We are a consumer brand selling nursery and family electronics, and we have our products made under contract. We want an astronaut-shaped pan-tilt security camera that also serves as a baby monitor.

1. It reads as a complete astronaut figure from every side, not as a camera on a stand.
2. It fits in 110 x 110 x 160 mm and weighs at most 300 g without its adapter.
3. The view pans 355 degrees and tilts 60 degrees, end to end in at most 10 s and 3 s. After a power cut the camera finds its position by itself.
4. It gives a 3-megapixel picture, live and recorded, and sees in a dark room without lighting it.
5. Parents can block the view by hand, without power, and see from across the room that it is blocked. The setting stays put.
6. A child can call from the front of the figure wherever the camera is looking, and speak both ways. A light press must not rock the camera.
7. It runs from our 5 V, 1.5 A USB-C adapter, whose plug grip is up to 12.35 x 6.5 mm. Nominal power is 5 W.
8. A microSD card (15 x 11 x 1 mm) and a reset are reachable without opening the case, but out of sight in normal use.
9. It stands on a shelf, or hangs on a wall or ceiling from two screws, and works in all three positions.
10. It survives a 30 N thumb on the call button, a 50 N hand on the head, and a 1.5 N m twist at the end of its pan.
11. It is used indoors, in dry rooms.
12. We need 100,000 a year. This is a cheap product, so part cost and assembly time weigh heavily.
13. The maker is an ordinary contract electronics firm with presswork, board assembly, moulding, a toolroom, painting, printing, ultrasonic welding and cable making. It has outside suppliers for castings, turned parts, optics, motors, springs and packaging.

---

**What the brief decides**

The hard cases are a wall mounting, where the head hangs sideways on its pan bearing, and a hand that twists the head against its stop. I estimate 154 g above the neck, of which 75 g is the tilting part. At 100,000 a year, tools are cheap per piece and assembly minutes are not.

**1. Which part of the astronaut moves**

- Turning the whole figure on its base would be simple, but the call button would turn away from the child. The body therefore stands still and the helmet pans.
- Tilting the whole helmet would sweep its 41.6 mm radius through 60 degrees. That needs about 44 mm of open slot at the neck.
- Instead, a black ball of 34.5 mm radius carries the lens and tilts behind the round face opening. Its travel is 35 degrees up and 25 down.

**2. Where the motors and electronics go**

- Both axes use the same bought 24BYJ48 geared stepper, rated at 34 N mm.
- The tilt motor is 19 mm long. Even inside the hollow ears only about 17 mm is free beside the ball, so the motor lies inside the ball and turns with it.
- A camera board in the base would send fast image signals through a neck that turns 355 degrees. I put sensor, processor, radio and card socket on one board in the ball. Nine slow wires then pass the neck, and a speaker pair joins them in the helmet.

**3. A neck that works on a wall**

- The motor shaft should carry torque only. An acetal hub runs in a collar on the motor deck and rests on the collar's end. Its second flange sits 0.3 mm under a lip round the body's neck, so the head cannot fall out on a ceiling.
- On a wall, 1.5 N acts about 43 mm above the middle of the collar, which is 65 N mm. With a friction coefficient of 0.25, the drag is 0.25 x 65 + 0.25 x 1.5 x 11.2 = 20 N mm, against 34 available. The other 14 N mm can turn a head whose centre of mass lies up to 14 / 1.5 = 9 mm off the pan axis.
- A ball bearing would lower the drag, but nothing here needs it.
- For tilt, even a centre of mass 10 mm off the axis asks 0.74 N x 10 mm = 7 N mm.

**4. Stops for 355 degrees**

- A fixed lug and a fixed stop could share only 5 degrees, about 0.7 mm of plastic each. I make the hub's lug and its counterpart 12 degrees wide, and put the counterpart on a ring that floats 9.5 degrees each way. Each side then gives 180 - 12 + 9.5 = 177.5 degrees.
- A 1.5 N m twist puts 94 N on the lug at 16 mm radius. Bending at its root is 94 x 1.6 / 6.2 = 24 MPa, which acetal carries, as it yields at about 60. The motor boss that finally stops the ring takes 89 N at 16.8 mm radius, or 89 x 1.95 / 11.3 = 15 MPa at its root, against about 40 for ABS.
- The motors have no encoders. After power-up the camera drives to a stop and counts steps from there.

**5. Blocking the view**

- The ball could hide its lens by turning up behind the helmet's rim. That needs about 61 degrees of upward tilt and a live motor.
- A black visor that swings 90 degrees on the ears works by hand and hides most of the slate rim round the black face.
- It is moulded 0.15 mm narrower on each side than the ears' shoulders, and this pinch holds it. Its weight asks 0.18 N x 24 mm = 4 N mm. I estimate 17 N mm of friction, still to be tested.

**6. Calling without rocking**

- The chest button works a 0.98 N switch, and a 0.2 N spring holds the button out, so a call takes 1.2 N.
- The pads sit near the rim, with the rear ones 38.8 mm behind the centre. Tipping takes 2.45 N x 38.8 / 52.4 = 1.8 N.
- A 30 N thumb pulls on the two screws of the switch board with 15 N each.

**7. Night sight, sound, card and heat**

- The ball's front is black polycarbonate that passes infrared, so the lamps need no windows. A squeezed foam ring keeps their light out of the lens.
- The 36 mm speaker sits behind 44 holes in the helmet's back.
- The card's mouth lies about 65 degrees below the line of sight, hidden by the helmet. At full upward tilt it comes to 30 degrees, inside the face opening. The reset pinhole is beside it.
- Dry rooms need no seals, so 18 slots in the ball's back let heat out.

**Making**

- Eighteen injection mouldings form the structure. Torso, arms, legs and boots are two shells with one seam, which saves separate limbs and their joints.
- ABS serves for the body, base, helmet, jetpack, call button, motor deck, motor cheek and ball rear. Walls are mostly 1.5 to 2 mm, with draft along the pull.
- Acetal serves for the neck hub, stop ring, tilt socket and trunnion cheek, which slide or grip a shaft.
- Polycarbonate serves for the visor, which must spring over the ears, and the ball front. Screw bosses in the ball front are 5 mm with 1.75 mm pilots, because polycarbonate cracks under lasting hoop strain.
- The shaft flats vary from 2.8 to 3 mm. Four crush ribs in each moulded socket take this up.
- Four FR4 boards are machine-placed. Motors, lens, filter holder, speaker, microphone, antenna, connectors, pads and 35 tapping screws are bought.

**Assembly, wiring and service**

1. Fit microphone, lamp board and main board in the ball front, then screw in and focus the lens.
2. Plug in the harness, slip it through the slit pivot, add the tilt drive and close the ball. It can be tested with this one tail.
3. Join pan motor, deck, stop ring and hub. Drop the harness's lower plug through them and press its foam wraps into two forks. A slack loop in the hub takes up the pan.
4. Lay the pan drive and ball in the helmet front, and close the helmet with four screws from behind.
5. Fit button, spring and switch board in the body front. Lay in the head and the leads, and close with the body rear, which already carries the jetpack.
6. Add the base top and USB board, plug in three leads from below, and fit cover and pads. Spring on the visor last.

For service, the visor comes off first. With the head turned sideways, so that its rear half clears the jetpack, the four helmet screws then give access to the ball.

**Check against the brief**

1. Complete figure: met. Jetpack and speaker grille finish the back.
2. Size: met, 98 x 98 x 146 mm with the visor raised. Mass: met, about 250 g.
3. Travel: met as drawn, 355 and 60 degrees; what the stops' tolerances take off has to be worked out. Time: 355 / 44 = 8.1 s and 60 / 30 = 2 s, met if the motors hold these speeds on a wall, to be tested. Homing: provided by the stops.
4. Picture: missed for video. The sensor gives 2304 x 1296 pixels, but the chosen low-cost processor encodes only 1080p. Before release it must give way to one that encodes the full 2304 x 1296; its price, its heat in the ball and its place on the main board have to be worked out. Night sight: to be tested.
5. View block: provided. Whether black over black shows across a room is to be tried; if not, the visor's colour must change. Its hold is to be tested over moulding tolerances.
6. Call: met at 1.2 N against 1.8 N. A hard press will still rock the camera. Speech: to be tested.
7. Power: I estimate 2.6 W for the electronics, 0.6 W for the lamps and 1 W a motor, so 4.2 W with one axis turning at night. With both turning it would be 5.2 W, which misses the nominal 5 W for a few seconds. The firmware therefore always turns one axis after the other, which makes a move on both axes up to 2 s longer. With the speaker's 0.5 W that comes to 4.7 W at night, to be measured with the new processor. The plug's grip fits its 14.5 mm recess. With every load on, both motors included, I estimate 1.4 A of the 1.5 A, a thin margin. One motor at a time takes off 0.2 A and leaves 1.2 A, to be tested.
8. Card and reset: met, at full upward tilt only.
9. Mountings: two keyholes in the cover. Pan torque is sufficient by calculation as long as the head's centre of mass stays within 9 mm of the pan axis; its place, the motor driver's drop of about 1 V and the harness's twist are still to be reckoned in. Wall and ceiling running are to be tested. On a wall the lens looks at most 35 degrees out from it; whether that suffices must be asked of the buyer.
10. Abuse: the hub's lug and the motor boss hold by calculation. A 50 N push gives 0.7 MPa on the collar's end. The deck's four ribs, which pass push and twist to the body, need their own sum before release. The thumb's 30 N ends on the switch's plunger: its maker must allow that load, or the button needs a stop of its own. All three loads are to be tested on whole cameras. A hand that turns the head between its stops drives the gears backwards and loses the count until the next homing, so the firmware must also home on command.
11. Dry rooms: met without seals. Ball temperature is to be tested.
12. Volume: the processes suit it. Cost: not costed; parts and assembly time must be before tools are ordered.
13. Maker: met with ordinary processes and suppliers.

One change is not yet in the model: it still has the 1080p processor.

design.py (build123d, millimetres) builds the pieces and their assembly, and ends with product, the parts list, where each made piece names the folder of its shop programs. Its other words: bodies: what moves as one, the first standing still; joins: how the copies of a body hold; joints: a tree, each at 0 in the pose drawn; holds_by: the pair that keeps a setting, or hand, or load; flexible: thin and springy; stops: copies that meet at the end of a range; followers: pushed along until they touch; springs: their two ends; cables: drawn only; order: each copy with the way it comes from, and how far; show: about six seconds of the product at work; pushed: stays until it is moved on; yearly: how many are made in a year; spec: the ratings, loads, sizes and flows of such a product; drives: what moves each axis; tools: tool points with their payload. Part 1 of 3:

FILE: design.py
"""Astronaut pan-tilt Wi-Fi camera: the helmet pans on the neck, the lens ball tilts in it, the visor swings by hand."""

from functools import cache
from itertools import pairwise
from math import asin, atan2, cos, degrees, radians, sin, sqrt, tan

from build123d import *


SIDES = (1, -1)
FRONT, REAR = -1, 1
DRAFT = 0.7  # ribs, bosses and bores
SLOPE = tan(radians(3))  # faces that lie along the pull of a half shell are shallow cones

# Axes
NECK_Z = 67
HEAD_Z = 102
PAN = 177.5  # to each side
TILT_UP, TILT_DOWN = 35, 25
VISOR_SWING = 90

# Tapping screws of 2 mm and their bosses
PILOT, CLEAR, BOSS, WELL, WELL_WALL, SEAT = 1.6, 2.4, 4.4, 4.6, 1, 1.5
PC_PILOT, PC_BOSS = 1.75, 5  # polycarbonate cracks under a lasting hoop strain
SPIGOT, SPIGOT_PLAY = 0.8, 0.3  # a front boss enters the rear one so far
BOARD = 1.2  # thickness of the boards
BOARD_HOLE = 2.2

# Geared stepper 24BYJ48
CAN, CAN_H, CAN_OFFSET = 24, 19, 6.5
LUG_PITCH, LUG_W, LUG_T, LUG_HOLE = 31, 7, 0.8, 4.2
MOTOR_BOSS, MOTOR_BOSS_H = 8, 1.5
SHAFT, SHAFT_L, FLATS, FLATS_L = 5, 10, 2.9, 6
SHAFT_PLAY, FLATS_STRAY = 0.15, 0.1  # the flats come 2.8 to 3 apart
CRUSH_RIB, CRUSH_PITCH = 1, 2.6  # four ribs in a socket touch the thinnest shaft, and a thicker one flattens them
SHAFT_STRAY = 0.7  # its length strays by 0.5, and that of the flats by 0.2
CAP_W, CAP_OUT, CAP_SHORT = 14.2, 17, 2.7  # wire cover
LUG_SCREW, LUG_SCREW_L, LUG_WASHER = 2.3, 6, 6
LUG_PILOT, LUG_BOSS, LUG_BOSS_H, LUG_SEAT = 1.8, 4.8, 6.1, 6.8
LUG_SPIGOT, LUG_SPIGOT_H = 3.9, 0.6  # enters the lug's hole
LUGS = [(s * LUG_PITCH / 2, CAN_OFFSET) for s in SIDES]

# Base
BASE_R, BASE_WALL = 49, 1.8
BASE_Z, CREASE_Z, BASE_TOP = 1, 7.3, 14
BASE_SKIN = [(0, BASE_Z), (BASE_R, BASE_Z), (48.8, CREASE_Z), (47, 10.2, 44.6, 12.8), (43.2, 13.7, 41.6, BASE_TOP), (0, BASE_TOP)]
CEILING = BASE_TOP - BASE_WALL
BASE_ROOM = [(0, 0), (47.2, 0), (47, 6.8), (45.4, 9.2, 43.3, 11.5), (42.4, 12, 41.5, CEILING), (0, CEILING)]
COVER_R, COVER_T, COVER_BOSS_Z = 46.9, 1.6, 5
COVER_SCREWS = [(39 * cos(radians(a)), 39 * sin(radians(a))) for a in (30, 150, 270)]
PAD, PAD_H, PAD_R = 8, 1.5, 42  # at the rim, so that a push on the call button doesn't rock it
PAD_ANGLES = (0, 67.5, 112.5, 180, 247.5, 292.5)
PADS = [(PAD_R * cos(radians(a)), PAD_R * sin(radians(a))) for a in PAD_ANGLES]
BASE_RIB_ANGLES = (*PAD_ANGLES, 45, 135, 215, 325)
KEYHOLE_X, KEYHOLE_HEAD, KEYHOLE_SLOT, KEYHOLE_L, KEYHOLE_RIM = 22, 7.5, 4, 10, 0.6  # for the two wall screws
USB_W, USB_H, USB_L = 8.9, 3.2, 6.8  # USB Type-C receptacle
USB_Y, USB_Z, USB_WALL = 44.5, 7.7, 1
USB_RECESS, USB_SILL, USB_EDGE = 14.5, 4.2, 0.5  # clears a USB Type-C plug's grip of 12.35 x 6.5
USB_BOARD_W, USB_BOARD_L, USB_BOARD_Y = 27, 22, 32.3
USB_BOARD_Z = USB_Z - USB_H / 2 - BOARD
USB_HOLES = [(s * 9.3, 4) for s in SIDES]

# Body: boots, legs, band, torso and arms
BODY_WALL = 1.6
SOLE_Z, BOOT_TOP, BOOT_X, BOOT_R, BOOT_TOP_R = 13, 27, 17.3, 15.3, 9.8
BOOT_STRETCH = {FRONT: 1.27, REAR: 1.1}
BOOT_SCREW_Y, BOOT_BOSS_H = {FRONT: -15.5, REAR: 13}, 6.2
LEAD_HOLE, LEAD_SLOT = 8, (13, 5.5)  # in the soles, and for the plugs in the base
LEG_X, LEG_R = 15.5, 7
BAND_Z, BAND_R, HEM_Z, HEM_R, CHEST_Z, CHEST_R, NECK_R = 31.6, 26.3, 38, 29.7, 52.4, 27.9, 23.3
ARM_X, ARM_Z, ARM_L, ARM_W, ARM_DEPTH, ARM_LEAN = 32.1, 50.6, 15, 8.7, 7.8, 33  # half sizes
HAND_X, HAND_Z, HAND = 36.9, 38.7, 5.4
BODY_SCREWS = [(s * x, z) for x, z in ((21.5, 60), (20.3, 36.6)) for s in SIDES]
BODY_SEAT_Y = 7.5
NECK_BORE_R = 19.1  # a lip round the neck, which keeps the hub down

# Call button and its board
BUTTON, BUTTON_GAP, BUTTON_WALL, BUTTON_TILT, BUTTON_Y = 20.6, 0.3, 1.3, 10, -25.8
BUTTON_NOSE = [(0, -10), (12, -10), (12, -2.8), (8.4, 5.1), (8, 5.4), (7.4, 5.4), (7.1, 6.5), (6.2, 6.6), (5.5, 6.2), (0, 6.3)]
BUTTON_ROOM = [(0, -12), (10.6, -12), (10.6, -3), (7.2, 4, 0.8), (6.2, 4.2), (5.4, 4.9, 0.8), (0, 5)]
CALL_X, CALL_Y, CALL_W, CALL_H, CALL_DROP = 14, -17.5, 34, 13, 2
FORK_Y, FORK_T, FORK_H = -19.9, 1.2, 7
CALL_GAP = 0.4  # the button's free way before the switch
SWITCH, SWITCH_BODY, SWITCH_H, SWITCH_STEM, SWITCH_TRAVEL = 6, 3.1, 7.3, 3, 0.25
SPRING, SPRING_WIRE, SPRING_COILS, SPRING_FREE, SPRING_FITTED = 4, 0.25, 8, 10.5, 8  # holds the button out with 0.2 N
SPRING_Y = CALL_Y - SWITCH_BODY

# Jetpack
TANK_X, TANK_R, TANK_WALL, TANK_FOOT, TANK_H, TANK_LEAN = 9.2, 8.4, 1.5, 3.9, 21, 12.5
NOZZLE_R, THROAT_R = 7.6, 6
JETPACK_Y, JETPACK_Z = 38.5, 42.9
TANK_LINE = [(-9, 10.3), (-6, 10.3), (-3.2, 14), (3.2, 14), (6, 10.3), (9, 10.3)]
TANK_WINDOW_Z, TANK_WINDOW = 9.2, (5, 2.3)
MOUNT_Z, MOUNT_Y, MOUNT_W, MOUNT_H, MOUNT_WALL = 18.2, -9.5, 8, 9, 2.1

# Pan drive
DECK_Z, DECK_T, DECK_R, DECK_FRONT = 52.7, 2, 24.5, -13.2
DECK_RIBS = {FRONT: (18.4, -11), REAR: (15.5, 16.5)}  # where each rib meets the bottom of its slot
DECK_RIB_T, DECK_RIB_H, DECK_GRIP = 1.1, 8, 2.5
JOURNAL_R, JOURNAL_PLAY, THRUST_Z, HUB_WALL = 11.2, 0.15, 62, 1.5
HUB_R, HUB_FLANGE_R, HUB_SOCKET, HUB_KEY = 18.7, 21.4, 8.2, 3
KEEPER_R, KEEPER_T, HUB_LIFT = 21, 1.3, 0.3  # a second flange, under the neck's lip: with the collar it takes the head's moment on a wall
SPOKE_W, SPOKE_H = 3, 4.4  # round-edged, and high above the deck
HUB_FLAT = 20.7  # sinks the gate's vestige
WINDOW_R, WINDOW_Y, WINDOW_EDGE = 10.3, -5.3, 0.6  # passes the harness's plug
SLEEVE, WRAP_T, WRAP_L, WRAP_SQUEEZE = 3.6, 1, 4, 0.3  # a fork under the deck and one in the hub hold the harness by foam wraps
WRAP = SLEEVE + 2 * WRAP_T
DECK_FORK, HUB_FORK, FORK_RISE, PRONG_T = (11.5, -9.3, 47), (0, 14.5, 68.8), 35, 1.2
COLLAR_WALL, BAND_WALL, STOP_PLAY = 1.4, 1.15, 0.2
STOP_R, STOP_RING_H, STOP_GAP = 17.9, 3.9, 0.3
STOP_ARC = 12  # of the hub's lug, and of the ring's tab
STOP_FLOAT = STOP_ARC - (180 - PAN)  # the ring gives way so far to each side, until it meets a motor's boss

# Helmet, about the head's centre
HELMET_R, HELMET_WALL = 41.6, 2
FACE_Y, FACE_R, RIM_R, BEVEL_R, LIP_Y = -26, 26.5, 30.4, 33.6, -23.6
PANEL_Y, PANEL_R, PANEL_TOP = 34.2, 18.4, 37
GRILLE = [(14.5, 2), (27.5, 7), (32, 9), (33, 8), (32, 9), (27.5, 7), (14.5, 2)]  # length of each slot, and its holes
GRILLE_ROW, GRILLE_PITCH, GRILLE_SLOT, GRILLE_HOLE, GRILLE_DEPTH = 4.65, 3.3, 2.7, 1.2, 0.4
SIDE_X = 38.6
CHIN_Z = NECK_Z + 0.7 - HEAD_Z
COLLAR_R, COLLAR_T, GROOVE_H = 19, 1.4, 1.6  # the groove that holds the hub's flange
CABLE_NOTCH = 12
HELMET_SCREWS, WELL_EDGE = [(s * 32, t * 18.5) for s in SIDES for t in SIDES], 0.3
TONGUE_T, TONGUE_H = 0.95, 1.3
PEG_X, PEG_Z, PEG_W, PEG_H, PEG_Y = 19.7, 7, 3.4, 2, 39.4  # stop the raised visor
NUB_Z, NUB_X, NUB_R, NUB_T = -18.6, 39.2, 3, 1.1  # rounded tabs, which stop the lowered visor
BUMP_X, BUMP_Z, BUMP_R, BUMP_H = 21.5, -29.6, 5.5, 0.5  # beside the chin
PILLOW_X, PILLOW_T, PILLOW_Z, PILLOW_DRAFT, RIB_ROOT = 28.3, 1.5, (-7.6, 13.4), 0.55, 0.6  # ribs that carry the ball
SPEAKER, SPEAKER_H, SPEAKER_RIM, SPEAKER_Y = 36, 4.8, 2, 32.6

# Visor and ears
VISOR_R, VISOR_WALL, BEAD_H, BEAD_W = 43.7, 1.6, 0.5, 1.8
ARCH_R, ARCH_END, CHEEK_END, BRIM_Y = 32.3, (30.7, 10), (36.5, 0), -28.3
VISOR_NOTCH = [(13.5, 0), (17, PEG_Z), (25, PEG_Z), (32, 0)]
RING_R, RING_LIP_R, RING_X, RING_PLAY, RING_TILT = 16.5, 13.6, 42, 0.2, 0.6
RING_PINCH = 0.15  # the visor is moulded so much narrower on each side than the ears' shoulders, and its spring keeps it where it is set
EAR_R, EAR_STEP_R, EAR_DISH_R, EAR_STEP_X, EAR_X, EAR_DISH = 12.7, 9.5, 7.9, 43.5, 45.4, 0.6
EAR_SHOULDER_R, EAR_SHOULDER_X, EAR_BAR = 14.2, 40.5, (13, 2.8)

# Lens ball, about the head's centre
BALL_R, BALL_WALL, BALL_X = 34.5, 1.8, 27.5
FACET, FACET_ANGLE = 30.2, 70  # the flat underneath
SCOOP_R, SCOOP_Z, SCOOP_END, RESET_X, RESET_HOLE = 12, -25.6, -6.5, 12.5, 1.4
VENT, VENT_PITCH, VENT_Z, VENTS = (8, 1.6), 4, 12.5, 9  # two rows in the ball's back
ROOF_R, ROOF_ANGLE = 27, 50  # the rear is cut back to pass the speaker
LENS_HOLE, MIC_AT, MIC_HOLE = 13.8, (-14.6, -16), 1.4
EYE_X, EYE, EYE_W, RELIEF = 11.6, 7.8, 1, 0.4
BROW_PAD = [(2.3, 14.5), (7.5, 14.5), (7.5, 22.6), (2.3, 24)]
FACE_LINES = [[(0, 13.4), (7.6, 13.4), (16.2, 17.3), (20.3, 11.5), (22.3, 5.8), (22, -2.5), (17.8, -7), (12.5, -14), (10.5, -19)],
              [(22.3, 5.8), (18, 5.7), (13.5, 4.6)], [(18, 5.7), (19.7, 0), (16.9, -4), (17.8, -7)], [(16.9, -4), (14, -5.4), (9.5, -5.6), (6.8, -4.4)]]
FACE_LINE_W, MOUTH_Z, MOUTH_PITCH, MOUTH_SLOT = 0.6, -16.2, 4.2, (7.4, 1.3)
BALL_SCREWS = [(12, 24), (-13, -22)]
MAIN_Y, MAIN_R, MAIN_X, MAIN_BOTTOM, MAIN_TOP, MAIN_NOTCH = -11.5, 27.5, 23.8, -23.2, 24.5, 3.2
MAIN_TAB_W, MAIN_TAB_END, MAIN_DROP = 16.6, -25.8, 2.4  # the board slides down so far, and its tab brings the card socket's mouth out into the scoop
CARD_SOCKET, CARD_AT, CARD_PLAY = (13.85, 15.95, 1.68), (0.425, MAIN_TAB_END + 8.75), 0.2  # Hirose DM3AT, push-push, for a microSD card of 15 x 11 x 1
PROCESSOR, PROCESSOR_H, PROCESSOR_LEADS, PROCESSOR_AT = 14, 1.5, 16, (-1, 14.4)  # LQFP-128, on the board's back
SENSOR = (6.28, 6.65, 0.7)  # chip-scale package, on the lens's axis
RADIO, RADIO_PCB, RADIO_AT, COAX_AT = (13, 12.2, 1.7), 0.6, (-0.8, -16), (8.3, -20.2)  # the Wi-Fi module and its U.FL socket, on the board's back
MAIN_HOLES = [(s * 20, z) for s in SIDES for z in (12, -10)]
LED_Y, LED_R, LED_BORE, LED_HOLES = -24.2, 17.3, 13.8, [(0, s * 14) for s in SIDES]
BAFFLE_Y, BAFFLE_T, FOAM, FOAM_T = -25.55, 1.8, (18.6, 12), 2
MIC_Y, MIC_BOOT, MIC_BOOT_H = -22.3, 5.2, 2.6
HOLDER, HOLDER_BODY, HOLDER_COIL, HOLDER_H = (26.5, 18.6), 16, 8, 5  # over its lugs and over the filter's coil
HOLDER_TUBE, HOLDER_TOP, HOLDER_PITCH = 15, 9.5, 22
LENS, LENS_THREAD, LENS_GLASS, LENS_Y, LENS_L = 13.2, 12, 8.4, -33.7, 16.5

ANTENNA, ANTENNA_AT = (20, 8, 0.3), (-6, 5.5)  # along the ball's rear slope

# JST SH sockets of 1 mm pitch: ways, place on the board, turn
SOCKET_T, SOCKET_H, PLUG_TOP, PLUG_GRIP = 2.9, 4.25, 6.3, 0.04
BACK_SOCKETS = {"harness": (11, -16, 0.8, 90), "tilt": (5, 14.8, -15.5, 180)}  # on the main board
FRONT_SOCKETS = {"lamp": (3, -20.2, 3.4, 90), "microphone": (2, -14.4, 11.4, 90), "filter": (2, 12.8, 14.6, 0)}
USB_SOCKETS = {"neck": (9, 0, -5.6, 0), "pan": (5, -8.1, -3.2, -90), "call": (2, 8.1, -3.2, 90)}  # lying, and facing out
CALL_SOCKET, LED_LEAD, LED_LEAD_PITCH = (-3, -5.2), (-8.5, 10.5), 3.6
INLINE, INLINE_AT = (4.5, 3.7, 7), (12, 7.5)  # the speaker's own socket, on a rib of the helmet's back

# Tilt drive
CHEEK_X, CHEEK_T, CHEEK_R, CHEEK_LAP, CHEEK_KEY = 24.6, 1.5, 19.3, 1.5, 1.8
TILT_MOTOR_X = CHEEK_X + CHEEK_T - LUG_BOSS_H
TRUNNION, TRUNNION_BORE, TRUNNION_FLARE, PIVOT_END, END_PLAY = 11.4, 8.4, 0.9, 30.8, 0.2
SOCKET_KEY, KEY_WEDGE, SOCKET_DISC = (8, 9), 0.08, 13.6  # the key is wedged in the helmet's drafted notches
ARM_REACH, ARM_BREADTH, TILT_PEG, TILT_PEG_R = 14, 4, 3, 12

X, Y, Z = Vector(1, 0, 0), Vector(0, 1, 0), Vector(0, 0, 1)
ON_BASE = (Align.CENTER, Align.CENTER, Align.MIN)
JETPACK = Pos(0, JETPACK_Y, JETPACK_Z) * Rot(TANK_LEAN, 0, 0)


def outline(points):
    """A closed sketch. A point of four numbers is an arc through the first two to the last two; an odd number after these is the radius of its corner."""
    corners = [point[:len(point) // 2 * 2] for point in points]
    with BuildSketch() as sketch:
        with BuildLine():
            for a, b in pairwise([*corners, corners[0]]):
                ThreePointArc(a[-2:], b[:2], b[2:]) if len(b) == 4 else Line(a[-2:], b)
        make_face()
        for *_, x, y, radius in (point for point in points if len(point) % 2):
            fillet(sketch.vertices().sort_by_distance((x, y, 0))[0], radius)
    return sketch.sketch


def turned(points, way=Z, at=(0, 0, 0)):
    """An outline of (radius, height) revolved about an axis."""
    out = X if abs(way.X) < 0.5 else Z
    with BuildPart() as body:
        with BuildSketch(Plane(at, x_dir=out, z_dir=out.cross(way))):
            add(outline(points))
        revolve(axis=Axis(at, way))
    return body.part


def peg(at, way, d, length, draft=DRAFT):
    """A round boss or hole of diameter d at its tip, which widens along the way."""
    plane = Plane(at, x_dir=X if way.Z else Z, z_dir=way)
    return Solid.make_cone(d / 2, d / 2 + length * tan(radians(draft)), length, plane) if draft else Solid.make_cylinder(d / 2, length, plane)


def rib(at, way, w, h, length, draft=DRAFT):
    """A rib or notch of w (along x) by h at its tip, which widens along the way."""
    grow = 2 * length * tan(radians(draft))
    with BuildPart() as body:
        with BuildSketch(Plane(Vector(at) + way * length, x_dir=X, z_dir=-way)):
            Rectangle(w + grow, h + grow)
        extrude(amount=length, taper=draft)
    return body.part


def globe(r):
    """A sphere with its poles to the front and rear."""
    return turned([(0, -r), (r, 0, 0, r)], Y)


def on_sphere(edges, r):
    return [edge for edge in edges if all(abs((edge @ t).length - r) < 0.01 for t in (0.25, 0.5, 0.75))]


def beyond(at, way, reach=150):
    """All that lies past a plane."""
    return Solid.make_box(2 * reach, 2 * reach, reach, Plane(at, z_dir=way).shift_origin(Plane(at, z_dir=way).from_local_coords((-reach, -reach, 0))))


def drawn_out(sketch, side, length=60):
    """A front view (x, z) drawn out from the seam to the front or the rear."""
    with BuildPart() as body:
        with BuildSketch(Plane.XZ):
            add(sketch)
        extrude(amount=length, dir=Y * side)
    return body.part


def lines(paths, width):
    """Narrow bands along open paths."""
    with BuildSketch() as sketch:
        for a, b in (pair for path in paths for pair in pairwise(path)):
            step = Vector(b) - Vector(a)
            with Locations(Vector(a) + step / 2):
                Rectangle(step.length + width / 2, width, rotation=X.get_signed_angle(step, Z))
    return sketch.sketch


def flats(x, r, slope=SLOPE):
    """What is left between two side flats at x, which fall away from radius r."""
    return turned([(0, -x - r * slope), (60, -x + (60 - r) * slope), (60, x - (60 - r) * slope), (0, x + r * slope)], X)


def shaft_socket():
    """The bore for a stepper's shaft, from its mounting face: open at the end, with crush ribs on the flats."""
    r, flat, start = (SHAFT + SHAFT_PLAY) / 2, (FLATS + FLATS_STRAY) / 2, SHAFT_L - FLATS_L + SHAFT_STRAY
    half = [(SHAFT, 0), (SHAFT, start - 1), (r + 0.1, start), (flat + 0.08, start + 0.8), (flat + 0.01, SHAFT_L + 2)]
    crush_rib = turned([(0, start + 0.9), (CRUSH_RIB / 4, start + 0.9), (CRUSH_RIB / 2, start + 1.6), (CRUSH_RIB / 2, SHAFT_L + 3), (0, SHAFT_L + 3)])
    with BuildPart() as room:
        with BuildSketch(Plane.YZ):
            add(outline([*half, *[(-y, z) for y, z in half[::-1]]]))
        extrude(amount=SHAFT, both=True)
        add(peg((0, 0, SHAFT_L + 2), -Z, 2 * r - 0.1, SHAFT_L + 2, 0.55), mode=Mode.INTERSECT)
        with GridLocations(CRUSH_PITCH, FLATS - FLATS_STRAY + CRUSH_RIB, 2, 2):
            add(crush_rib, mode=Mode.SUBTRACT)
    return room.part


def lug_seats(face, length):
    """The spigots for a stepper's lugs, under a face, and the holes for its screws."""
    tip, r = face - LUG_SPIGOT_H, LUG_PILOT / 2
    hole = [(0, tip), (r + 0.3, tip), (r, tip + 0.3), (r, face + length), (0, face + length)]
    return [peg((x, y, tip), Z, LUG_SPIGOT - 0.1, LUG_SPIGOT_H, 5) for x, y in LUGS], [turned(hole, Z, (x, y, 0)) for x, y in LUGS]


def screw_well(x, y, z):
    """The counterbore of a screw that goes in from behind, with its seat at y."""
    return peg((x, y, z), Y, WELL, 30)


def screw_tube(x, y, z, boss=BOSS):
    """The wall round that counterbore, inside a rear shell."""
    return peg((x, y - SEAT - SPIGOT, z), Y, WELL + 2 * WELL_WALL + boss - BOSS, 30)


def screw_way(x, y, z, boss=BOSS):
    """The screw's hole, and the socket for the front shell's boss."""
    r = (boss + SPIGOT_PLAY) / 2
    return turned([(0, 1), (CLEAR / 2, 1), (CLEAR / 2, -SEAT), (r, -SEAT), (r + 0.1, -SEAT - SPIGOT - 0.1), (0, -SEAT - SPIGOT - 0.1)], Y, (x, y, z))


def pilot(at, way, depth, d=PILOT):
    """The hole for a tapping screw, with lead-in and draft; past the screw it cores out the boss."""
    r = d / 2
    return turned([(0, -0.2), (r + 0.4, -0.2), (r, 0.3), (r - depth * tan(radians(0.55)), depth), (0, depth)], way, at)


# ---- Base

def boot_print(grow, z, length):
    """The outline of both boots' soles, grown, as two pads."""
    with BuildPart() as pads:
        with BuildSketch(Plane.XY.offset(z)):
            with BuildLine():
                for side, start in ((FRONT, 180), (REAR, 0)):
                    EllipticalCenterArc((BOOT_X, 0), BOOT_R + grow, BOOT_R * BOOT_STRETCH[side] + grow, start_angle=start, arc_size=180)
            make_face()
            mirror(about=Plane.YZ)
        extrude(amount=length, dir=Z)
    return pads.part


def usb_mouth(grow, y, length):
    """The outline of a USB Type-C receptacle, grown, from y to the rear."""
    with BuildPart() as mouth:
        with BuildSketch(Plane.XZ.offset(-y)):
            with Locations((0, USB_Z)):
                SlotOverall(USB_W + 2 * grow, USB_H + 2 * grow)
        extrude(amount=length, dir=Y)
    return mouth.part


def usb_recess(grow):
    with BuildPart() as recess:
        add(rib((0, USB_Y + 6, USB_SILL - grow), Z, USB_RECESS + 2 * grow, 12 + 2 * grow, 14))
        fillet(recess.edges().group_by(Axis.Z)[0].filter_by(Axis.Y), 1.5 + grow)
    return recess.part


@cache
def make_base_top():
    bosses = [(x, y, COVER_BOSS_Z) for x, y in COVER_SCREWS] + [(x, USB_BOARD_Y + y, USB_BOARD_Z + BOARD) for x, y in USB_HOLES]
    with BuildPart() as room:
        add(turned(BASE_ROOM))
        add([boot_print(1.6, SOLE_Z - COVER_T, 3), usb_recess(USB_WALL)], mode=Mode.SUBTRACT)
        add([peg(at, Z, BOSS, 9) for at in bosses], mode=Mode.SUBTRACT)
        with Locations(*[Rot(0, 0, angle) for angle in BASE_RIB_ANGLES]):  # ribs over the cover's rim and the pads
            add(rib((BASE_R - 4.8, 0, BASE_Z + COVER_T + 0.2), Z, 8.4, 0.95, 11), mode=Mode.SUBTRACT)
    with BuildPart() as base:
        add(turned(BASE_SKIN))
        add(usb_recess(0), mode=Mode.SUBTRACT)
        fillet([edge for edge in base.edges(Select.NEW) if edge.center().Y > USB_Y + 0.1], USB_EDGE)
        add(room.part, mode=Mode.SUBTRACT)
        add([boot_print(0.3, SOLE_Z, 3), usb_mouth(0.2, USB_Y - USB_WALL - 0.5, 3)], mode=Mode.SUBTRACT)
        with Locations(*[(s * BOOT_X, y, SOLE_Z) for s in SIDES for y in BOOT_SCREW_Y.values()]):
            Hole(CLEAR / 2 + 0.1, 3)
        with BuildSketch(Plane.XY.offset(SOLE_Z)):
            with GridLocations(2 * BOOT_X, 1, 2, 1):
                SlotOverall(*LEAD_SLOT, rotation=90)
        extrude(amount=-3, mode=Mode.SUBTRACT)
        add([pilot(at, Z, CEILING - at[2]) for at in bosses], mode=Mode.SUBTRACT)
    return base.part


@cache
def make_base_cover():
    """The underside. Its keyholes lie across the cable's pull, and a wall screw's head climbs a ramp and drops into a pocket"""
    top, r = BASE_Z + COVER_T, KEYHOLE_HEAD / 2
    pocket = turned([(r, top), (r + 2.4, top), (r + 0.5, top + KEYHOLE_RIM), (r + 0.05, top + KEYHOLE_RIM)])
    with BuildPart() as cover:
        add(turned([(0, BASE_Z), (COVER_R, BASE_Z), (COVER_R - 0.1, top - 0.4), (COVER_R - 0.5, top), (0, top)]))
        for x, y in COVER_SCREWS:
            add(peg((x, y, COVER_BOSS_Z), -Z, WELL + 2.6, COVER_BOSS_Z - top, 3))
            add(peg((x, y, COVER_BOSS_Z - SEAT), -Z, WELL, 3, 3), mode=Mode.SUBTRACT)
        add([peg((x, y, PAD_H), -Z, PAD + 0.4, 2, 3) for x, y in PADS], mode=Mode.SUBTRACT)
        with GridLocations(2 * KEYHOLE_X, 1, 2, 1):
            add(pocket)
            add(peg((0, 0, top - 0.6), Z, KEYHOLE_SLOT - 0.2, 0.6, 45), mode=Mode.SUBTRACT)
        with BuildSketch():
            with Locations(*COVER_SCREWS):
                Circle(CLEAR / 2 + 0.1)
            with GridLocations(2 * KEYHOLE_X, 1, 2, 1):
                with Locations((-KEYHOLE_L, 0)):
                    Circle(r)
                with Locations((-KEYHOLE_L / 2, 0)):
                    SlotCenterToCenter(KEYHOLE_L, KEYHOLE_SLOT)
        extrude(amount=COVER_BOSS_Z, mode=Mode.SUBTRACT)
    return cover.part


# ---- Body

def torso_form(t):
    """Band and torso, t inside their skin; a room stays open inside the neck's lip."""
    neck = [(NECK_BORE_R, NECK_Z + 0.1 - t), (NECK_BORE_R, NECK_Z + 0.3), (0, NECK_Z + 8)] if t else [(NECK_BORE_R - 0.2, NECK_Z + 0.1), (0, NECK_Z + 0.1)]
    return turned([(0, BAND_Z - 1.3 + t), (BAND_R - 1.8 - t / 2, BAND_Z + t), (BAND_R - 0.6 - t, BAND_Z + 1.2 + t / 2), (BAND_R - t, HEM_Z - 0.2 + t),
                   (HEM_R - 0.5 - t, HEM_Z + t), (HEM_R - t, HEM_Z + 0.6 + t), (CHEST_R - t, CHEST_Z, NECK_R - 0.65 * t, NECK_Z - 0.1 - t), *neck])


def boot_form(side, t):
    with BuildPart() as boot:
        sole = [(0, SOLE_Z + 0.7 * t), (BOOT_R - t, SOLE_Z + 1.2 * t)]
        add(turned([*sole, (BOOT_R - 1.1 - t, 21.3 - t / 3, BOOT_TOP_R + 1 - t / 2, BOOT_TOP - 0.5 - t), (BOOT_TOP_R - t / 2, BOOT_TOP - t), (0, BOOT_TOP + 0.6 - t)]))
        split(bisect_by=Plane.XZ, keep=Keep.TOP if side == FRONT else Keep.BOTTOM)
        scale(by=(1, BOOT_STRETCH[side], 1), about=(0, 0, 0))
    return boot.part


def arm_form(side, t):
    with BuildPart() as arm:
        with BuildSketch():
            Ellipse(ARM_L - t, ARM_W - t)
            split(bisect_by=Plane.XZ, keep=Keep.TOP if side == FRONT else Keep.BOTTOM)
        revolve(axis=Axis.X)
        split(bisect_by=Plane.XZ, keep=Keep.TOP if side == FRONT else Keep.BOTTOM)
        scale(by=(1, (ARM_DEPTH - t) / (ARM_W - t), 1), about=(0, 0, 0))
    with BuildPart() as placed:
        with Locations(Location((ARM_X, 0, ARM_Z), (0, 90 - ARM_LEAN, 0))):
            add(arm.part)
        add(peg((HAND_X, -side, HAND_Z), Y * side, HAND + 2 * t, 12, 3), mode=Mode.SUBTRACT)
    return placed.part


@cache
def body_form(side, t=0):
    """One half of the figure below the neck, t inside its skin."""
    with BuildPart() as limbs:
        with Locations((BOOT_X, 0, 0)):
            add(boot_form(side, t))
        add(peg((LEG_X, 0, BOOT_TOP - 3), Z, 2 * (LEG_R - t), BAND_Z - BOOT_TOP + 6, 0))
        add(arm_form(side, t))
        mirror(about=Plane.YZ)
    with BuildPart() as form:
        add(torso_form(t))
        add(limbs.part)
        add(beyond((0, 0, 0), -Y * side), mode=Mode.SUBTRACT)
    return form.part


def body_ribs(side):
    """What both halves have inside: boot bosses, and the notched ribs that hold the deck"""
    x, y = DECK_RIBS[side]
    with BuildPart() as ribs:
        add(rib((BOOT_X, BOOT_SCREW_Y[side] - side * 2.1, SOLE_Z + BOOT_BOSS_H / 2), Y * side, 4, BOOT_BOSS_H, 8))
        add(rib((x, y - side * DECK_GRIP, DECK_Z + DECK_T / 2), Y * side, DECK_RIB_T, DECK_RIB_H, 16))
        add(rib((x, y + side * 0.1, DECK_Z + DECK_T / 2), -Y * side, 3, DECK_T + 0.1, 4), mode=Mode.SUBTRACT)
        mirror(about=Plane.YZ)
    return ribs.part


def sole_holes(side):
    holes = [pilot((s * BOOT_X, BOOT_SCREW_Y[side], SOLE_Z), Z, BOOT_BOSS_H - 1.1) for s in SIDES]
    return holes + [peg((s * BOOT_X, 0, SOLE_Z - 1), Z, LEAD_HOLE, BODY_WALL + 1.2, 0) for s in SIDES]


@cache
def make_body_front():
    end = BODY_SEAT_Y - SEAT
    post = [(0, 0), (2, 0), (2.05, CALL_Y - FORK_Y), (2.8, CALL_Y - FORK_Y), (2.9, 9), (0, 9)]  # with a shoulder for the button's forks
    posts = [(s * CALL_X, CALL_Y, CHEST_Z) for s in SIDES]
    with BuildPart() as room:
        add(body_form(FRONT, BODY_WALL))
        add([body_ribs(FRONT), *[turned(post, -Y, at) for at in posts], *[peg((x, end, z), -Y, BOSS, 28, 0.55) for x, z in BODY_SCREWS]], mode=Mode.SUBTRACT)
    with BuildPart() as body:
        add(body_form(FRONT))
        add(room.part, mode=Mode.SUBTRACT)
        add([peg((x, end, z), -Y, BOSS, end, 0.55) for x, z in BODY_SCREWS])
        add([peg((0, -20.5, CHEST_Z), -Y, BUTTON + 2 * BUTTON_GAP, 10), *sole_holes(FRONT),
             *[pilot((x, end, z), -Y, 13) for x, z in BODY_SCREWS], *[pilot(at, -Y, 5.3) for at in posts]], mode=Mode.SUBTRACT)
    return body.part


def mount(s, y):
    """A point on the axis of a jetpack screw, y from the tanks' seam."""
    return (JETPACK * Pos(s * TANK_X, y, MOUNT_Z)).position


MOUNT_WAY = Vector(0, cos(radians(TANK_LEAN)), sin(radians(TANK_LEAN)))


@cache
def make_body_rear():
    seats = [mount(s, MOUNT_Y) for s in SIDES]  # flats under the jetpack and under its screws' heads
    heads = [mount(s, MOUNT_Y - MOUNT_WALL) for s in SIDES]
    webs = [rib((x, BODY_SEAT_Y - SEAT, z - WELL / 2 - WELL_WALL), Y, 3.6, 1.6, 12) for x, z in BODY_SCREWS if z < HEM_Z]  # tie the lower tubes to the floor
    with BuildPart() as room:
        add(body_form(REAR, BODY_WALL))
        add([peg(at, -MOUNT_WAY, WELL - 0.2, 2, 14) for at in heads])
        add([body_ribs(REAR), *webs, *[screw_tube(x, BODY_SEAT_Y, z) for x, z in BODY_SCREWS], *[peg(at, MOUNT_WAY, WELL, 3, 14) for at in heads]], mode=Mode.SUBTRACT)
    with BuildPart() as body:
        add(body_form(REAR))
        add([rib(at, -MOUNT_WAY, MOUNT_W - 2, MOUNT_H - 3, 2.6, 14) for at in seats])
        add([room.part, *[rib(at, MOUNT_WAY, MOUNT_W + 0.4, MOUNT_H + 0.4, 3, 14) for at in seats]], mode=Mode.SUBTRACT)
        add([*sole_holes(REAR), *[peg(at - Y, Y, CLEAR + 0.5, 4, 0) for at in heads],
             *[hole(x, BODY_SEAT_Y, z) for x, z in BODY_SCREWS for hole in (screw_well, screw_way)]], mode=Mode.SUBTRACT)
    return body.part


def button_form(points, d):
    """The button's nose leans with the chest; its skirt runs straight back."""
    way = Vector(0, -cos(radians(BUTTON_TILT)), sin(radians(BUTTON_TILT)))
    return turned(points, way, (0, BUTTON_Y, CHEST_Z)) & peg((0, -34, CHEST_Z), Y, d - 0.1, 24, 0.55)


def behind_button():
    """The skirt is cut back above and below, clear of the hub"""
    y, z = FORK_Y + FORK_T, FORK_H / 2 + 0.5
    with BuildPart() as room:
        with BuildSketch(Plane.YZ.shift_origin((0, 0, CHEST_Z))):
            Polygon((y, -z), (y - 4, -z - 8), (y - 4, -40), (20, -40), (20, 40), (y - 4, 40), (y - 4, z + 8), (y, z), align=None)
        extrude(amount=40, both=True)
    return room.part


@cache
def make_call_button():
    with BuildPart() as button:
        add(button_form(BUTTON_NOSE, BUTTON))
        with BuildSketch(Plane.XZ.offset(-FORK_Y)):  # forks that slide on the board's posts
            with Locations((0, CHEST_Z)):
                Rectangle(2 * CALL_X, FORK_H)
                with GridLocations(2 * CALL_X, 1, 2, 1):
                    Circle(BOSS / 2, mode=Mode.SUBTRACT)
        extrude(amount=-FORK_T)
        add([behind_button(), button_form(BUTTON_ROOM, BUTTON - 2 * BUTTON_WALL)], mode=Mode.SUBTRACT)
        add(peg((0, CALL_Y - SWITCH_H - CALL_GAP, CHEST_Z), -Y, 2, 6.1, 1.5))  # presses the switch
        add([rib((0, SPRING_Y - SPRING_FITTED, CHEST_Z), -Y, w, h, 2.8) for w, h in ((SPRING + 1, 0.9), (0.9, SPRING + 1))])  # the spring's seat
    return button.part


def make_button_spring():
    """Round the switch's plunger and the button's pin"""
    with BuildPart() as spring:
        with BuildSketch():
            Circle(SPRING / 2)
            Circle(SPRING / 2 - SPRING_WIRE, mode=Mode.SUBTRACT)
        extrude(amount=SPRING_FITTED)
    return spring.part


# ---- Jetpack: z along the tanks, from the nozzles

def tank_form(t):
    r = TANK_R - t
    nozzle = [(0, t - 0.2), (THROAT_R - t, t), (THROAT_R - t, TANK_FOOT + t)] if t else [(0, -0.2), (NOZZLE_R, 0.1), (NOZZLE_R, 1.3), (THROAT_R, TANK_FOOT - 0.2)]
    return turned([*nozzle, (r - 0.5, TANK_FOOT + 0.1 + t), (r, TANK_FOOT + 0.7 + t), (r, TANK_H), (r * sqrt(0.5), TANK_H + r * sqrt(0.5), 0, TANK_H + r)])


def jetpack_shell(side):
    with BuildPart() as grooves:
        with BuildSketch(Plane.XZ):
            add(lines([TANK_LINE], 0.8))
            if side == REAR:
                with Locations((0, TANK_WINDOW_Z)):
                    Rectangle(*TANK_WINDOW)
        extrude(amount=12, both=True)
        Cylinder(TANK_R - 0.5, 60, mode=Mode.SUBTRACT)
    with BuildPart() as tank:
        add(tank_form(0))
        add(grooves.part, mode=Mode.SUBTRACT)
        if side == FRONT:
            add(rib((0, MOUNT_Y, MOUNT_Z), Y, MOUNT_W, MOUNT_H, 3.7))
        add(tank_form(TANK_WALL), mode=Mode.SUBTRACT)
        add(beyond((0, 0, 0), -Y * side), mode=Mode.SUBTRACT)
        if side == FRONT:  # the screw's hole, and the socket for the outer shell's boss
            add(peg((0, MOUNT_Y + SEAT, MOUNT_Z), Y, BOSS + SPIGOT_PLAY, 3.7, 5), mode=Mode.SUBTRACT)
            add(peg((0, MOUNT_Y - 1, MOUNT_Z), Y, CLEAR, 4, 0), mode=Mode.SUBTRACT)
        else:
            add(peg((0, MOUNT_Y + SEAT, MOUNT_Z), Y, BOSS - 0.1, TANK_R - MOUNT_Y - SEAT - 1, 0.55))
            add(pilot((0, MOUNT_Y + SEAT, MOUNT_Z), Y, 13.5), mode=Mode.SUBTRACT)
    with BuildPart() as shell:
        with GridLocations(2 * TANK_X, 1, 2, 1):
            add(tank.part)
        add(rib((0, side * 1.5, (TANK_H + TANK_FOOT + 1) / 2), -Y * side, 3, TANK_H - TANK_FOOT - 1, 1.5))
    return shell.part


@cache
def make_jetpack_inner():
    return jetpack_shell(FRONT)


@cache
def make_jetpack_outer():
    return jetpack_shell(REAR)


# ---- Pan drive

def polar(r, angle):
    return r * cos(radians(angle)), r * sin(radians(angle))


def sector(inner, outer, middle, arc, z, height):
    """A piece of a ring with radial flanks, which tapers from z on."""
    with BuildPart() as piece:
        for level, t in ((z, 0), (z + height, abs(height) * tan(radians(DRAFT)))):
            near, far, half = inner + t, outer - t, arc / 2 - degrees(t / inner)
            with BuildSketch(Plane.XY.offset(level)):
                add(outline([polar(far, middle - half), (*polar(far, middle), *polar(far, middle + half)), polar(near, middle + half), (*polar(near, middle), *polar(near, middle - half))]))
        loft(ruled=True)
    return piece.part


DECK_TOP, COLLAR_BORE = DECK_Z + DECK_T, JOURNAL_R + JOURNAL_PLAY
STOP_BORE = COLLAR_BORE + COLLAR_WALL + STOP_PLAY
HUB_FOOT, HUB_FLOOR = DECK_TOP + 0.6, THRUST_Z + HUB_WALL
KEEPER_Z = NECK_Z + 0.1 - BODY_WALL - HUB_LIFT
PRONG_AT = WRAP / 2 - WRAP_SQUEEZE + PRONG_T / 2


@cache
def make_motor_deck():
    """Carries the pan motor underneath, and the hub in its collar"""
    bore, outer = COLLAR_BORE, COLLAR_BORE + COLLAR_WALL
    (fork_x, fork_y, fork_z), (spigots, holes) = DECK_FORK, lug_seats(DECK_Z, LUG_BOSS_H)
    with BuildPart() as deck:
        with BuildSketch(Plane.XY.offset(DECK_Z)):
            Circle(DECK_R)
            split(bisect_by=Plane.XZ.offset(-DECK_FRONT), keep=Keep.BOTTOM)
            for side, (x, y) in DECK_RIBS.items():
                with Locations(*[(s * x, y + side * 6) for s in SIDES]):
                    Rectangle(DECK_RIB_T + 0.35, 12, mode=Mode.SUBTRACT)
            Circle(MOTOR_BOSS / 2 + 0.1, mode=Mode.SUBTRACT)
        extrude(amount=DECK_T)
        with BuildSketch(Plane.XY.offset(DECK_Z)) as window:
            Circle(WINDOW_R)
            split(bisect_by=Plane.XZ.offset(-WINDOW_Y), keep=Keep.TOP)
            fillet(window.vertices(), 1.2)
        extrude(amount=DECK_T, mode=Mode.SUBTRACT)
        fillet(deck.edges(Select.LAST).filter_by(Plane.XY), WINDOW_EDGE)
        add(turned([(bore - 0.06, DECK_TOP), (outer, DECK_TOP), (outer - 0.1, THRUST_Z), (bore + 0.35, THRUST_Z), (bore + 0.02, THRUST_Z - 0.35)]))
        add([*spigots, *[peg((x, y, DECK_Z + LUG_BOSS_H), -Z, LUG_BOSS, LUG_BOSS_H - DECK_T) for x, y in LUGS]])
        add(holes, mode=Mode.SUBTRACT)
        add([rib((fork_x, fork_y + s * PRONG_AT, fork_z - WRAP / 2), Z, WRAP_L, PRONG_T, DECK_Z - fork_z + WRAP / 2) for s in SIDES])
    return deck.part


@cache
def make_stop_ring():
    """Floats on the deck's collar, shut in from above by the hub: the hub's lug takes it along by the tab, so that stout stops leave 355 degrees"""
    lug_r, lug_angle = Vector(LUGS[0]).length, degrees(atan2(CAN_OFFSET, LUG_PITCH / 2))
    reach, band, top = 90 - lug_angle - STOP_FLOAT, STOP_BORE + BAND_WALL, DECK_TOP + STOP_RING_H
    with BuildPart() as ring:
        add(sector(band - 0.4, STOP_R, 90, 2 * (reach - 4), DECK_TOP, STOP_RING_H))
        for s in SIDES:
            add(peg((*polar(lug_r, 90 + s * reach), DECK_TOP), Z, LUG_BOSS + 0.12, STOP_RING_H), mode=Mode.SUBTRACT)
            add(sector(band + 0.1, STOP_R - 1.2, 90 + s * 25, 36, top, -STOP_RING_H), mode=Mode.SUBTRACT)
        add(turned([(STOP_BORE, DECK_TOP), (band + 0.05, DECK_TOP), (band - 0.02, THRUST_Z - STOP_GAP), (STOP_BORE + 0.07, THRUST_Z - STOP_GAP)]))
        add(sector(band - 0.4, STOP_R - 0.2, 90, STOP_ARC, top, THRUST_Z - STOP_GAP - top))
    return ring.part


FLANGE_Z = HEAD_Z + CHIN_Z + COLLAR_T


def hub_notch():
    """Where the harness leaves the hub"""
    return rib((0, HUB_R, FLANGE_Z - 1.6), Z, CABLE_NOTCH, 10, 5, 3)

@cache
def make_neck_hub():
    """The turntable. It runs between the deck's collar and the neck's lip, and the shaft only turns it; a socket on one spoke leaves a ring open for the harness"""
    foot, top, inner, bore = HUB_FOOT, FLANGE_Z + GROOVE_H, HUB_R - HUB_WALL, JOURNAL_R - HUB_WALL
    keeper = [(HUB_R - 0.08, KEEPER_Z - KEEPER_T), (KEEPER_R - 0.05, KEEPER_Z - KEEPER_T), (KEEPER_R, KEEPER_Z - 0.12), (HUB_R, KEEPER_Z + 0.02)]
    r, (_, fork_y, _) = HUB_SOCKET / 2, HUB_FORK
    with BuildPart() as hub:
        add(turned([(bore + 0.1, foot + 0.3), (bore + 0.4, foot), (JOURNAL_R - 0.4, foot), (JOURNAL_R - 0.07, foot + 0.4), (JOURNAL_R, THRUST_Z, 0.4), (HUB_R - 0.8, THRUST_Z), (HUB_R - 0.1, THRUST_Z + 0.7), *keeper,
                    (HUB_R, FLANGE_Z), (HUB_FLANGE_R, FLANGE_Z + 0.15), (HUB_FLANGE_R, top - 0.2), (inner + 0.8, top - 0.05), (inner, top - 0.9), (inner - 0.1, HUB_FLOOR, HUB_WALL / 2),
                    (bore + HUB_WALL, HUB_FLOOR), (bore + 0.45, HUB_FLOOR - 0.45, bore, THRUST_Z)]))
        add(turned([(0, foot), (r - 0.4, foot), (r - 0.08, foot + 0.3), (r, THRUST_Z), (r - 0.2, HUB_FLOOR - 0.5, r - 0.8, HUB_FLOOR), (0, HUB_FLOOR)]))
        with BuildSketch(Plane.XZ.offset(-r + 1.2)):
            with Locations((0, HUB_FLOOR - 0.05 - SPOKE_H / 2)):
                SlotOverall(SPOKE_H, SPOKE_W, rotation=90)
        extrude(amount=r - 1.2 - JOURNAL_R + 0.4)
        add(rib((0, -(inner + 0.5 + HUB_FLANGE_R) / 2, FLANGE_Z - 1.5), Z, HUB_KEY, HUB_FLANGE_R - inner - 0.7, 1.9))
        add(sector(STOP_BORE + BAND_WALL + STOP_GAP, STOP_R - 0.2, 270, STOP_ARC, THRUST_Z, DECK_Z + LUG_BOSS_H + STOP_GAP - THRUST_Z))  # the lug passes over the motor's bosses
        add([hub_notch(), beyond((HUB_FLAT, 0, 0), X)], mode=Mode.SUBTRACT)
        add([rib((s * PRONG_AT, fork_y + 0.5, top - 0.3), -Z, PRONG_T, WRAP_L + 1.4, top - 0.3 - HUB_FLOOR) for s in SIDES])
        with Locations((0, 0, DECK_Z)):
            add(shaft_socket(), mode=Mode.SUBTRACT)
    return hub.part


# ---- Helmet

def across(r, at):
    """The half chord of a circle."""
    return sqrt(r * r - at * at)


@cache
def helmet_form(t=0):
    """The whole helmet without its openings, t inside its skin."""
    r, face, panel = HELMET_R - t, FACE_Y + t, PANEL_Y - 0.8 * t
    rim = [(across(r, face), face, t / 2)] if t else [(RIM_R, face), (RIM_R + 0.2, face + 0.4), (BEVEL_R, -across(r, BEVEL_R))]
    edge = PANEL_R - 1.2 * t
    dome = (edge ** 2 + (PANEL_TOP - PANEL_Y) ** 2) / (2 * (PANEL_TOP - PANEL_Y))
    top = panel + PANEL_TOP - PANEL_Y
    with BuildPart() as form:
        add(turned([(0, face), *rim, (r, 0, across(r, panel), panel, *[t / 2] * bool(t)), (edge, panel), (edge / 2, top - dome + across(dome, edge / 2), 0, top)], Y))
        add(flats(SIDE_X - 0.9 * t, EAR_STEP_R), mode=Mode.INTERSECT)
        add(turned([(0, CHIN_Z - 1.2 + 0.7 * t), (60, CHIN_Z + 1.9 + 0.7 * t), (60, 60), (0, 60)]), mode=Mode.INTERSECT)
    return form.part


def neck_groove():
    """The opening at the neck, with the groove for the hub's flange."""
    low, high, deep = CHIN_Z + COLLAR_T, CHIN_Z + COLLAR_T + GROOVE_H, HUB_FLANGE_R + 0.25
    return turned([(0, CHIN_Z - 3), (COLLAR_R, CHIN_Z - 3), (COLLAR_R, low), (deep, low + 0.15), (deep, high - 0.15), (COLLAR_R + 0.8, high), (COLLAR_R + 0.8, high + 2), (0, high + 2)])


def tongue(play):
    """The lip of the front shell, which enters the rear one"""
    r = HELMET_R - HELMET_WALL
    with BuildPart() as lip:
        add(turned([(r - 3 * play, -play), (r + TONGUE_T + play + 0.05, -play), (r + TONGUE_T + play, TONGUE_H + 2 * play), (r - 3 * play, TONGUE_H + 2 * play)], Y))
        with Locations((0, 0, 22 - 3 * play)):
            Box(60 + 6 * play, 10, 30, align=ON_BASE, mode=Mode.INTERSECT)
    return lip.part


def ear_form(s):
    """An ear, half of it on each shell: a shoulder and a pivot for the visor's ring, and a dished cap with a bar."""
    dish = EAR_X - EAR_DISH
    with BuildPart() as ear:
        add(turned([(0, SIDE_X - 1), (EAR_SHOULDER_R, SIDE_X - 1), (EAR_SHOULDER_R, EAR_SHOULDER_X), (EAR_R, EAR_SHOULDER_X), (EAR_R - 0.05, EAR_STEP_X - 0.9),
                    (EAR_R - 0.35, EAR_STEP_X - 0.3, EAR_R - 1, EAR_STEP_X), (EAR_STEP_R + 0.1, EAR_STEP_X), (EAR_STEP_R, EAR_X - 0.3), (EAR_STEP_R - 0.3, EAR_X),
                    (EAR_DISH_R + 0.2, EAR_X), (EAR_DISH_R, dish), (0, dish)], X * s))
        with BuildSketch(Plane.YZ.offset(s * dish)):
            RectangleRounded(*EAR_BAR, 0.9)
        extrude(amount=s * EAR_DISH, taper=15)
    return ear.part


def ear_room(s, t=HELMET_WALL):
    return turned([(0, SIDE_X - 4), (EAR_R - t + 0.4, SIDE_X - 4), (EAR_R - t + 0.4, EAR_STEP_X - t - 0.3, 1), (0, EAR_X - EAR_DISH - 0.8 * t)], X * s)


def key_notch():
    """Takes the hub's key"""
    return rib((0, -HUB_FLANGE_R - 0.25, CHIN_Z + 0.6), Y, HUB_KEY + 0.1, 2.4, 4)


def helmet_shell(side):
    """What both halves have: the neck's groove, the ribs for the ball, and the ears."""
    low, high = PILLOW_Z
    lip = CHIN_Z + COLLAR_T + GROOVE_H + 1.2
    pillows = [rib((s * (PILLOW_X + PILLOW_T / 2), 0, (low + high) / 2), Y * side, PILLOW_T, high - low, 32, PILLOW_DRAFT) for s in SIDES]
    stays = [rib((s * (PILLOW_X + 5.5), 0, high - 0.7), Y * side, 10, 1.1, 30, 0.55) for s in SIDES]
    if side == FRONT:  # each boss is tied to the wall
        bosses = [peg((x * k, 0, z * k), -Y, d, 24, 0.55) for x, z in HELMET_SCREWS for k, d in ((1, BOSS), (1.06, 3))]
    else:
        bosses = [screw_tube(x, SEAT + SPIGOT, z) for x, z in HELMET_SCREWS]
    with BuildPart() as room:
        add(helmet_form(HELMET_WALL))
        add(pillows, mode=Mode.SUBTRACT)
        if side == REAR:
            fillet(on_sphere(room.edges(Select.NEW), HELMET_R - HELMET_WALL), RIB_ROOT)
        add([ear_room(s) for s in SIDES])
        add([turned([(0, -45), (30, -45), (30, lip + 0.5), (0, lip - 1)]), *stays, *bosses], mode=Mode.SUBTRACT)
    with BuildPart() as shell:
        add([helmet_form(), *[ear_form(s) for s in SIDES]])
        add([room.part, beyond((0, 0, 0), -Y * side)], mode=Mode.SUBTRACT)
        add([neck_groove(), peg((-PIVOT_END, 0, 0), X, TRUNNION + 0.3, 4, 0), rib((PILLOW_X + 1, side * (SOCKET_KEY[1] / 2 + 0.05), 0), -Y * side, 4, SOCKET_KEY[0] - KEY_WEDGE, 6)], mode=Mode.SUBTRACT)
    return shell.part


def chin_bump(s):
    """The cap of a small sphere, sunk in the wall."""
    way = Vector(s * BUMP_X, -across(across(HELMET_R, BUMP_X), BUMP_Z), BUMP_Z).normalized()
    with BuildPart() as bump:
        with Locations(way * (HELMET_R + BUMP_H - BUMP_R)):
            add(globe(BUMP_R))
        add(beyond(way * (HELMET_R - BUMP_H), -way), mode=Mode.SUBTRACT)
    return bump.part


@cache
def make_helmet_front():
    with BuildPart() as helmet:
        add([helmet_shell(FRONT), *[chin_bump(s) for s in SIDES]])
        add(peg((0, LIP_Y, 0), -Y, 2 * FACE_R + 2.4, 1, 10))
        add(turned([(0, -22), (FACE_R, -22), (FACE_R, FACE_Y + 0.3), (FACE_R + 0.6, FACE_Y - 0.3), (0, FACE_Y - 0.3)], Y), mode=Mode.SUBTRACT)
        add(key_notch(), mode=Mode.SUBTRACT)
        add([tongue(0), *[peg((x, SPIGOT, z), -Y, BOSS - 0.1, SPIGOT) for x, z in HELMET_SCREWS]])
        add([pilot((x, SPIGOT, z), -Y, 12.5) for x, z in HELMET_SCREWS], mode=Mode.SUBTRACT)
    return helmet.part


def visor_nub(s):
    """A quarter disc with a round edge: flat at the seam, where the visor meets it, and running out into the skin behind."""
    t, edge = NUB_T / 2, NUB_R - NUB_T / 2
    with BuildPart() as nub:
        with BuildSketch(Plane((s * (NUB_X - NUB_R), 0, NUB_Z), x_dir=X * s, z_dir=Y)):
            add(outline([(0, -t - 0.15), (edge, -t), (NUB_R, 0, edge, t), (0, t + 0.15)]))
        revolve(axis=Axis((s * (NUB_X - NUB_R), 0, 0), Z * s), revolution_arc=90)
    return nub.part


def grille_holes():
    return [((k - (count - 1) / 2) * GRILLE_PITCH, (row - 3) * GRILLE_ROW) for row, (_, count) in enumerate(GRILLE) for k in range(count)]


@cache
def make_helmet_rear():
    with BuildPart() as slots:
        with BuildSketch(Plane.XZ.offset(-PANEL_Y + 1)):
            for row, (length, _) in enumerate(GRILLE):
                with Locations((0, (row - 3) * GRILLE_ROW)):
                    SlotOverall(length, GRILLE_SLOT)
        extrude(amount=-5)
        with Locations((0, -GRILLE_DEPTH, 0)):
            add(helmet_form(), mode=Mode.SUBTRACT)
    r = SPEAKER / 2 + 0.15
    speaker_ring = turned([(r, SPEAKER_Y + 0.2), (r + 0.1, SPEAKER_Y - 1.6), (r + 1.1, SPEAKER_Y - 1.6), (r + 1.2, SPEAKER_Y + 0.2)], Y)
    harness_notch = rib((0, 23.5, CHIN_Z + COLLAR_T + 3.1), -Y, CABLE_NOTCH, 5, 7)
    pegs = [rib((s * PEG_X, PEG_Y, PEG_Z - PEG_H / 2 - 0.05), -Y, PEG_W, PEG_H, PEG_Y - PANEL_Y + 0.3) for s in SIDES]
    with BuildPart() as helmet:
        add(helmet_shell(REAR))
        add([tongue(0.1), harness_notch, *[hole(x, SEAT + SPIGOT, z) for x, z in HELMET_SCREWS for hole in (screw_well, screw_way)]], mode=Mode.SUBTRACT)
        fillet(on_sphere(helmet.edges(Select.LAST), HELMET_R), WELL_EDGE)  # the wells leave the skin at a slant, and would end in a feather edge
        add([speaker_ring, *pegs, *[visor_nub(s) for s in SIDES]])
        add(slots.part, mode=Mode.SUBTRACT)
        with BuildSketch(Plane.XZ.offset(-SPEAKER_Y)):
            with Locations(*grille_holes()):
                Circle(GRILLE_HOLE / 2)
        extrude(amount=-6, mode=Mode.SUBTRACT)
    return helmet.part


# ---- Visor

def visor_arch(grow):
    """The visor's front edge, seen from the front."""
    (x, z), (far, low) = ARCH_END, CHEEK_END
    k = 1 + grow / ARCH_R
    right = [(50, -5), (50, low + grow), (far + 0.55 * grow, low + grow), (x * k, z * k + 0.3 * grow)]
    return outline([*right, (0, ARCH_R + grow, -x * k, z * k + 0.3 * grow), *[(-a, b) for a, b in right[-2::-1]]])


def visor_tail(grow):
    """The visor's rear edge, seen from behind."""
    (a, _), (b, high), (c, _), (d, _) = VISOR_NOTCH
    right = [(50, -5), (50, grow), (d + 0.4 * grow, grow), (c + 0.4 * grow, high + grow), (b - 0.6 * grow, high + grow), (a - 0.6 * grow, grow)]
    return outline([*right, *[(-x, z) for x, z in right[::-1]]])


def brim():
    return beyond((0, BRIM_Y, ARCH_R), Vector(0, -1, SLOPE))


def visor_cuts():
    """What the outline takes from the dome, before and behind."""
    notches = [drawn_out(outline([(s * x, z) for x, z in [(VISOR_NOTCH[0][0], -1), *VISOR_NOTCH, (VISOR_NOTCH[-1][0], -1)]]), REAR) for s in SIDES]
    return [drawn_out(visor_arch(0), FRONT), *notches]


def ring_face(s):
    """All that lies outside a ring's inner face, which has draft."""
    return beyond((s * (EAR_SHOULDER_X - RING_PINCH), 0, 0), Vector(s, 0, tan(radians(RING_TILT))))


def visor_room():
    """The dome's inside, with a way up to each ring for the ear's shoulder."""
    r = EAR_SHOULDER_R + 0.3
    with BuildPart() as room:
        add(globe(VISOR_R - VISOR_WALL))
        with BuildSketch(Plane.YZ):
            add(outline([(-r, 0), (0, r, r, 0), (RING_R + 1, 0), (RING_R + 1, -30), (-RING_R - 1, -30), (-RING_R - 1, 0)]))
        extrude(amount=RING_X, both=True)
        add([ring_face(s) for s in SIDES], mode=Mode.SUBTRACT)
    return room.part


def ring_bore(s):
    """It runs on the ear, and is chamfered at its mouth."""
    r, face = EAR_R + RING_PLAY, RING_X - RING_PINCH
    return turned([(0, 36), (r, 36), (r + 0.04, face - 0.5), (RING_LIP_R, face), (RING_LIP_R, face + 1), (0, face + 1)], X * s)


@cache
def make_visor():
    """Its sides are sprung apart to pass over the ears."""
    face = RING_X - RING_PINCH
    with BuildPart() as bead:
        add(globe(VISOR_R + BEAD_H))
        add(drawn_out(visor_arch(BEAD_W), FRONT) + drawn_out(visor_tail(BEAD_W), REAR), mode=Mode.INTERSECT)
    with BuildPart() as visor:
        add(globe(VISOR_R))
        add(bead.part)
        add([beyond((0, 0, 0), -Z), brim(), *visor_cuts()], mode=Mode.SUBTRACT)
        for s in SIDES:
            add(beyond((s * (face - 0.6), 0, 0), X * s), mode=Mode.SUBTRACT)
            add(turned([(0, SIDE_X + 0.5), (RING_R, SIDE_X + 0.5), (RING_R, face - 0.7), (RING_R - 0.3, face - 0.2, RING_R - 1, face), (0, face)], X * s))
            add(ring_bore(s), mode=Mode.SUBTRACT)
        add(visor_room(), mode=Mode.SUBTRACT)
    return visor.part


# ---- Lens ball

FACET_WAY = Vector(0, -cos(radians(FACET_ANGLE)), -sin(radians(FACET_ANGLE)))
ROOF_WAY = Vector(0, cos(radians(ROOF_ANGLE)), sin(radians(ROOF_ANGLE)))


def scoop(t):
    """The finger scoop, into which the card stands out by 1.2."""
    return peg((0, SCOOP_END + t, SCOOP_Z - SCOOP_R), -Y, 2 * (SCOOP_R + t), 21, 1)


@cache
def ball_form(side, t=0):
    """One half of the ball without its openings, t inside its skin."""
    r, (_, y, z) = ROOF_R - t, ROOF_WAY
    with BuildPart() as form:
        add(globe(BALL_R - t))
        add(flats(BALL_X - 0.7 * t, CHEEK_R - CHEEK_LAP, SLOPE / 2 if t else SLOPE), mode=Mode.INTERSECT)
        if side == FRONT:
            add(beyond((0, 0, 0), Y), mode=Mode.SUBTRACT)
            add([beyond(FACET_WAY * (FACET - t), FACET_WAY), scoop(t)], mode=Mode.SUBTRACT)
        else:
            with BuildSketch(Plane.YZ):
                add(outline([(-1, (r + y) / z), (r * y, r * z), (r, 0, r * y, -r * z), (-1, -(r + y) / z)]))
            extrude(amount=40, both=True, mode=Mode.INTERSECT)
            add(beyond((0, 0, (FACET - t) / FACET_WAY.Z), Vector(0, 0.03, -1)), mode=Mode.SUBTRACT)
            if t == BALL_WALL:
                fillet([edge for edge in form.edges() if (edge @ 0.5).Y > -0.5], t / 2)
            add(beyond((0, 0, 0), -Y), mode=Mode.SUBTRACT)
    return form.part
